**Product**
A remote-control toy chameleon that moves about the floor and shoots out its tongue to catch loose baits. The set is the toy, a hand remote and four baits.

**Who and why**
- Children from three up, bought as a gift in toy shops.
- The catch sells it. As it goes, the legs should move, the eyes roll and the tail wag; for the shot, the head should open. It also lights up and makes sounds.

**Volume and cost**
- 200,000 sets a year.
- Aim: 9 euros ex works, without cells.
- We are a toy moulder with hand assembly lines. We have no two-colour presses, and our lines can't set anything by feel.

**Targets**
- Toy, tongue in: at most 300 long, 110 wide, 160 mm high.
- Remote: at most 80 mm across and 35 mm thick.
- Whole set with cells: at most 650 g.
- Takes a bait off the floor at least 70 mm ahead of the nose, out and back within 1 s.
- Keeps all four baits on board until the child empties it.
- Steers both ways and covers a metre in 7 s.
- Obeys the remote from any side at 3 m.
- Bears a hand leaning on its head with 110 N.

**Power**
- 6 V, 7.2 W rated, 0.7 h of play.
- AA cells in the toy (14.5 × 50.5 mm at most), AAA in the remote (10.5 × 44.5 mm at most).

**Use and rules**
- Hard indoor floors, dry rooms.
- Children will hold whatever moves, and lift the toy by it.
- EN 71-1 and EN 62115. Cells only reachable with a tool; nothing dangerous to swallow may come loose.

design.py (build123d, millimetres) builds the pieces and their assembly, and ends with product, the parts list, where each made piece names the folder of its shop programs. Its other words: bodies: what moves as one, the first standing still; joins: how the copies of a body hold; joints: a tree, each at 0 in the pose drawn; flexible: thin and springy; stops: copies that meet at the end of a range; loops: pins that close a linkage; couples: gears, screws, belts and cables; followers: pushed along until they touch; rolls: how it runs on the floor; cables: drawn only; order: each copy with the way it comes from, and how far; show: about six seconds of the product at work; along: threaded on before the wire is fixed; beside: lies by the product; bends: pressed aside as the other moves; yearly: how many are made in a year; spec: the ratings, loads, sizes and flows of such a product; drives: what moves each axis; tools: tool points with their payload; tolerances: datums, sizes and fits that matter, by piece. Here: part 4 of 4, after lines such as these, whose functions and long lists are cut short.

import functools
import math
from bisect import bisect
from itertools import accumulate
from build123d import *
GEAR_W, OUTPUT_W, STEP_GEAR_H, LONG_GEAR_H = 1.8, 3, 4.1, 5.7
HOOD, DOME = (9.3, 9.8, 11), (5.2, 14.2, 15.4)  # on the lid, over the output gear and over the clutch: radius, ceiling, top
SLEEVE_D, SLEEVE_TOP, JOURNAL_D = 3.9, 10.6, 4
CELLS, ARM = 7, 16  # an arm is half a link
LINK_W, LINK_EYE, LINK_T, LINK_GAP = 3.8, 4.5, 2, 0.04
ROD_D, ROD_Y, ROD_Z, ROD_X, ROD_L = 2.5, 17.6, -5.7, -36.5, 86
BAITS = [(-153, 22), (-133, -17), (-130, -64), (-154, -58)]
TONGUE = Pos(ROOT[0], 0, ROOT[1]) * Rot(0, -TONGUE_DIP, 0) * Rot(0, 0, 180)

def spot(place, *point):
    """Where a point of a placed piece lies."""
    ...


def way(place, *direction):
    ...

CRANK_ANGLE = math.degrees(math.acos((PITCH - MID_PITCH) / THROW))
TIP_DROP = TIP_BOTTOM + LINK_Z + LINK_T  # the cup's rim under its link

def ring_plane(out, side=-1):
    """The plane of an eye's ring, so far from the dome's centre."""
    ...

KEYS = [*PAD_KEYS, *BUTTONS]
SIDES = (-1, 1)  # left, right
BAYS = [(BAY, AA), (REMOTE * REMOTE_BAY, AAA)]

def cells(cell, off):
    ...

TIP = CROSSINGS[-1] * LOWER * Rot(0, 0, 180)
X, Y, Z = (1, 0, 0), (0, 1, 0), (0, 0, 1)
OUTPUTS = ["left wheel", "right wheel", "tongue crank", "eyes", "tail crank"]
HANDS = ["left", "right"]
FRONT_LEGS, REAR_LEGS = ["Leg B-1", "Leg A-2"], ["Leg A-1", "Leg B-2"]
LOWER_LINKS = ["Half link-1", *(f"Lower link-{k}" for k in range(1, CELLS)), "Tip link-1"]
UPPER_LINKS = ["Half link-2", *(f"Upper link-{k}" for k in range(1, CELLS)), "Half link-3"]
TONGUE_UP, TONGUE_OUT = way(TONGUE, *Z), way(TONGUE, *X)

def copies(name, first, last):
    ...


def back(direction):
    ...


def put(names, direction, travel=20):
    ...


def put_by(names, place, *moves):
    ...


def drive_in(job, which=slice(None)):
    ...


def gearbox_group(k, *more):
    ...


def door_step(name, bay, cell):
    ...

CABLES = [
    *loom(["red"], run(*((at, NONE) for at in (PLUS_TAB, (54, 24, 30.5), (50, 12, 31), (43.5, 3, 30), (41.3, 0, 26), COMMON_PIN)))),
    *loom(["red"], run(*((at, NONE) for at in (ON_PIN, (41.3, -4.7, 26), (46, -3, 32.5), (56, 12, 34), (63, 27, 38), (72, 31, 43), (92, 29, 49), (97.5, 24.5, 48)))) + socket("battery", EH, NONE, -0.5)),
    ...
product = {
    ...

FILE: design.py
    # 2.7 mN m at stall, 81 to 1, 60% efficient, would give 0.13; the peak is what the clutch lets through. The tongue's motor is pulsed, for a shot in 0.75 s.
    "drives": [{"joint": name, "by": [f"Motor-{k + 1}", f"Motor shaft-{k + 1}"], "rated": 0.035, "peak": 0.085, "speed": 480 if name == "tongue crank" else 690} for k, name in enumerate(OUTPUTS)],
    "tools": [{"on": "Tip cap-1", "at": spot(TIP, 0, 0, TIP_DROP), "payload_kg": 0.002}],
    "rolls": {"along": back(X), "wheels": [["left wheel", "Tyre-1"], ["right wheel", "Tyre-2"], ["roller", "Caster roller-1"]]},
    "beside": ["Remote base-1", *copies("Bait", 1, len(BAITS))],

    # VM, 6 V, 1.2 A with every drive running, more for a moment when one is held: four AA cells, the slide switch, the "battery" plug, a 2 A fuse and a reverse guard. The switch cuts every drive.
    # +3V3, 50 mA: an MCP1703 from VM, for the ATtiny1616, the lamps and the receivers. The remote has its own 3 V, from two AAA cells.
    # Wheel motors (0.75 A stalled): the DRV8847's two bridges of 1 A. Tongue, eye and tail motors, and the speaker behind 22 ohm: an AO3400 each.
    # Each has a pair of wires to the plug of its name. Each light board has six, for supply, three lamps and receiver; the home switch has the pair to "home".
    # Plugs that fit one socket have one pin-out: EH (3 A) for the battery, PH (2 A) for the wheels, PicoBlade (1 A, VM on pin 1) for tongue, eyes and tail,
    # and ZH with two ways for the speaker, three for the home switch (the middle one empty) and six for the lights.
    # A held drive slips at its clutch, so its motor runs on at 0.5 A or less. The tongue's motor is cut when the home switch closes and coasts to rest within the
    # switch's 74 degrees; it is also cut after 2 s, and the others when the remote's commands cease.
    "cables": CABLES,
    "order": [
        {"group": "caster", "steps": [{"put": ["Caster fork-1"]}, put("Caster roller-1", back(Z)), put("Pin-1", back(Y))]},
        {"group": "tail", "steps": [{"put": ["Right tail shell-1"]}, put("Left tail shell-1", back(Y))]},
        *gearbox_group(0), *gearbox_group(1), *gearbox_group(2, put("Tongue crank-1", back(Y))), *gearbox_group(3, put("Eye-2", Y)), *gearbox_group(4, put("Tail crank-1", back(Z))),
        *({"group": f"{hand} wheel", "steps": [{"put": [f"Wheel-{k + 1}"]}, put(f"Tyre-{k + 1}", (0, SIDES[k], 0))]} for k, hand in enumerate(HANDS)),
        *({"group": f"{hand} levers", "steps": [{"put": [f"Leg fork-{k + 1}"]}, put(f"Leg lever-{k + 1}", Y, 5)]} for k, hand in enumerate(HANDS)),
        {"group": "lattice", "steps": [{"put": LOWER_LINKS}, put(UPPER_LINKS, TONGUE_UP), put(copies("Rivet", 1, 3 * CELLS - 1), TONGUE_UP), put("Magnet-1", back(TONGUE_UP)), put("Tip cap-1", back(TONGUE_UP)),
                                       put("Tongue slider-1", TONGUE_UP, 45), put("Drive rivet-1", TONGUE_UP)]},
        {"group": "tongue", "steps": [
            {"put": ["Tongue tray-1"]}, put(["Home switch-1", "Home plunger-1"], TONGUE_UP), put("@lattice", TONGUE_UP, 45), put("Root rivet-1", TONGUE_UP), put("Guide rod-1", back(TONGUE_OUT), ROD_L + 20),
            put_by("Tray cover-1", TONGUE, (0, 0, 0.5), (13.5, 0, 0), (0, 0, 35)), *drive_in("tray cover"), put("@tongue gearbox", back(TONGUE_UP), 40), *drive_in("tongue box")]},
        {"group": "back", "steps": [{"put": ["Back cover-1"]}, put("Light board-2", back(Z), 30), *drive_in("back light")]},
        {"group": "crest", "steps": [{"put": ["Crest-1"]}, put("Light board-1", back(Z))]},
        {"group": "right head", "steps": [
            {"put": ["Right head shell-1"]}, put("Eye ring-2", tuple(ring_plane(0, 1).z_dir)), {"put": ["Speaker-1", "Speaker cone-1"], "from": back(Y), "travel": 40}, put("@eyes gearbox", back(Y), 55), *drive_in("eye box"),
            put("@crest", back(Y))]},
        {"group": "left head", "steps": [{"put": ["Left head shell-1"]}, put("Eye ring-1", tuple(ring_plane(0).z_dir))]},
        *({"group": f"contact {k + 1}", "steps": [{"put": [plate]}, put(f"Cell spring-{k + 1}", way(bay * cells(cell, 0)[n], *Z))]}
          for k, (plate, (bay, cell), n) in enumerate(zip([*copies("Bridge contact", 1, 3), "End contact-2", "Remote bridge contact-1", "Remote end contact-2"], [BAYS[0]] * 4 + [BAYS[1]] * 2, (0, 1, 2, 3, 0, 1)))),
        {"put": ["Belly-1"]}, put("@caster", back(Z)), put("Caster pin-1", Z), put("Insert-1", back(Z)), put("End contact-1", back(Z)), *(put(f"@contact {n}", back(Z)) for n in range(1, 5)),
        *(put_by(f"@{hand} wheel gearbox", Location(), (0, -side * 8.3, 0), (20, 0, 31), (0, 0, 30)) for hand, side in zip(HANDS, SIDES)), *drive_in("wheel box"), put(["Power switch-1", "Switch lever-1"], Z, 30),
        *(step for k, side in enumerate(SIDES) for step in (put(f"@{HANDS[k]} wheel", (0, side, 0)), put(f"@{HANDS[k]} levers", Z), put(FRONT_LEGS[k], (0, side, 0)), put(REAR_LEGS[k], (0, side, 0)))),
        put("Main board-1", Z, 40), *drive_in("main board"), put("Tail lever-1", Z, 25), put("@tail gearbox", Z, 30), *drive_in("tail box"),
        put("Jaw-1", back(X), 40), *drive_in("jaw"), put("Mouth guide-1", TONGUE_UP, 40), put("@tongue", Z, 60), *drive_in("chin"), put(copies("Long screw", 3, 4), back(TONGUE_UP), 35), *drive_in("tray"),
        put("Trunk top-1", Z, 60), *drive_in("trunk"),
        put("@right head", Y, 80), put("Eye-1", back(Y)), put("@left head", back(Y), 50), put(copies("Medium screw", 6, 8), Y, 45),
        *(put(f"{name}-{k + 1}", (0, side, 0)) for k, side in enumerate(SIDES) for name in ("Hub cap", "Long screw")),
        # The head's leads were fed through the neck; they and the back light's are plugged in through the open back before its cover goes on
        put_by("@back", Location(), (0, 0, 2.5), (4, 0, 5), (16, 0, 30)), put(copies("Medium screw", 1, 2), back(Z), 50), put("@tail", X), *drive_in("tang"),
        put(copies("AA cell", 1, 4), back(Z)), put("Retainer-1", back(Z)), door_step("Battery door-1", *BAYS[0]), put("Door screw-1", back(Z), 12),
        {"group": "remote base", "steps": [{"put": ["Remote base-1"]}, *(put(name, back(Z)) for name in ("Insert-2", "Remote end contact-1", "@contact 5", "@contact 6")), put("Remote board-1", Z)]},
        {"group": "keys", "steps": [{"put": ["Key mat-1"]}, put(copies("Key pill", 1, len(KEYS)), back(Z))]},
        {"group": "remote", "steps": [
            {"put": ["Remote top-1"]}, put(["Remote pad-1", "Remote button-1", "Remote button-2"], back(Z)), put("@keys", back(Z)), put("Remote window-1", back(Z)),
            put("@remote base", back(Z)), put(copies("Medium screw", 3, 5), back(Z)),
            put(copies("AAA cell", 1, 2), back(Z)), put("Retainer-2", back(Z)), door_step("Remote door-1", *BAYS[1]), put("Door screw-2", back(Z), 12)]},
        put("@remote", Z), put(copies("Bait", 1, len(BAITS)), back(X), 5)],
    "show": [
        {"light": True, "seconds": 0.5},
        {"move": {"tongue crank": 180 - CRANK_ANGLE, "eyes": 360, "tail crank": 360}, "seconds": 1.2},
        {"move": {"roll": 60, "tail crank": 1080}, "seconds": 1.5},
        {"move": {"roll": 0, "eyes": 720, "tail crank": 1800}, "seconds": 1.5},
        {"move": {"tongue crank": 720, "eyes": 1080}, "seconds": 2}],
    "tolerances": {  # the play of these bores decides how far the tip comes home and sags, and how deep the teeth mesh
        **{name: {"features": [{"at": [x, 0, LINK_T / 2], "size": [-0.04, 0.04]} for x in holes]} for name, holes in (("Upper link", (-ARM, 0, ARM)), ("Half link", (0, ARM)))},
        **{name: {"features": [{"at": [0, 0, GEAR_W], "size": [-0.04, 0.04]}]} for name in ("Crown gear", "Step gear", "Long step gear")},
        **{name: {"features": [{"at": [x, 0, DOME[2] - 0.7 - z], "size": [-0.04, 0.04]}]} for name, x, z in (("Gearbox lid", 0, 0), ("Clutch cap", JOURNAL_D / 2, SLEEVE_TOP))}},
    "spec": {"grams": 580, "volts": 6, "watts": 7.2, "run_hours": 0.7}}  # grams (with the cells, the remote and the baits) and run_hours are estimates
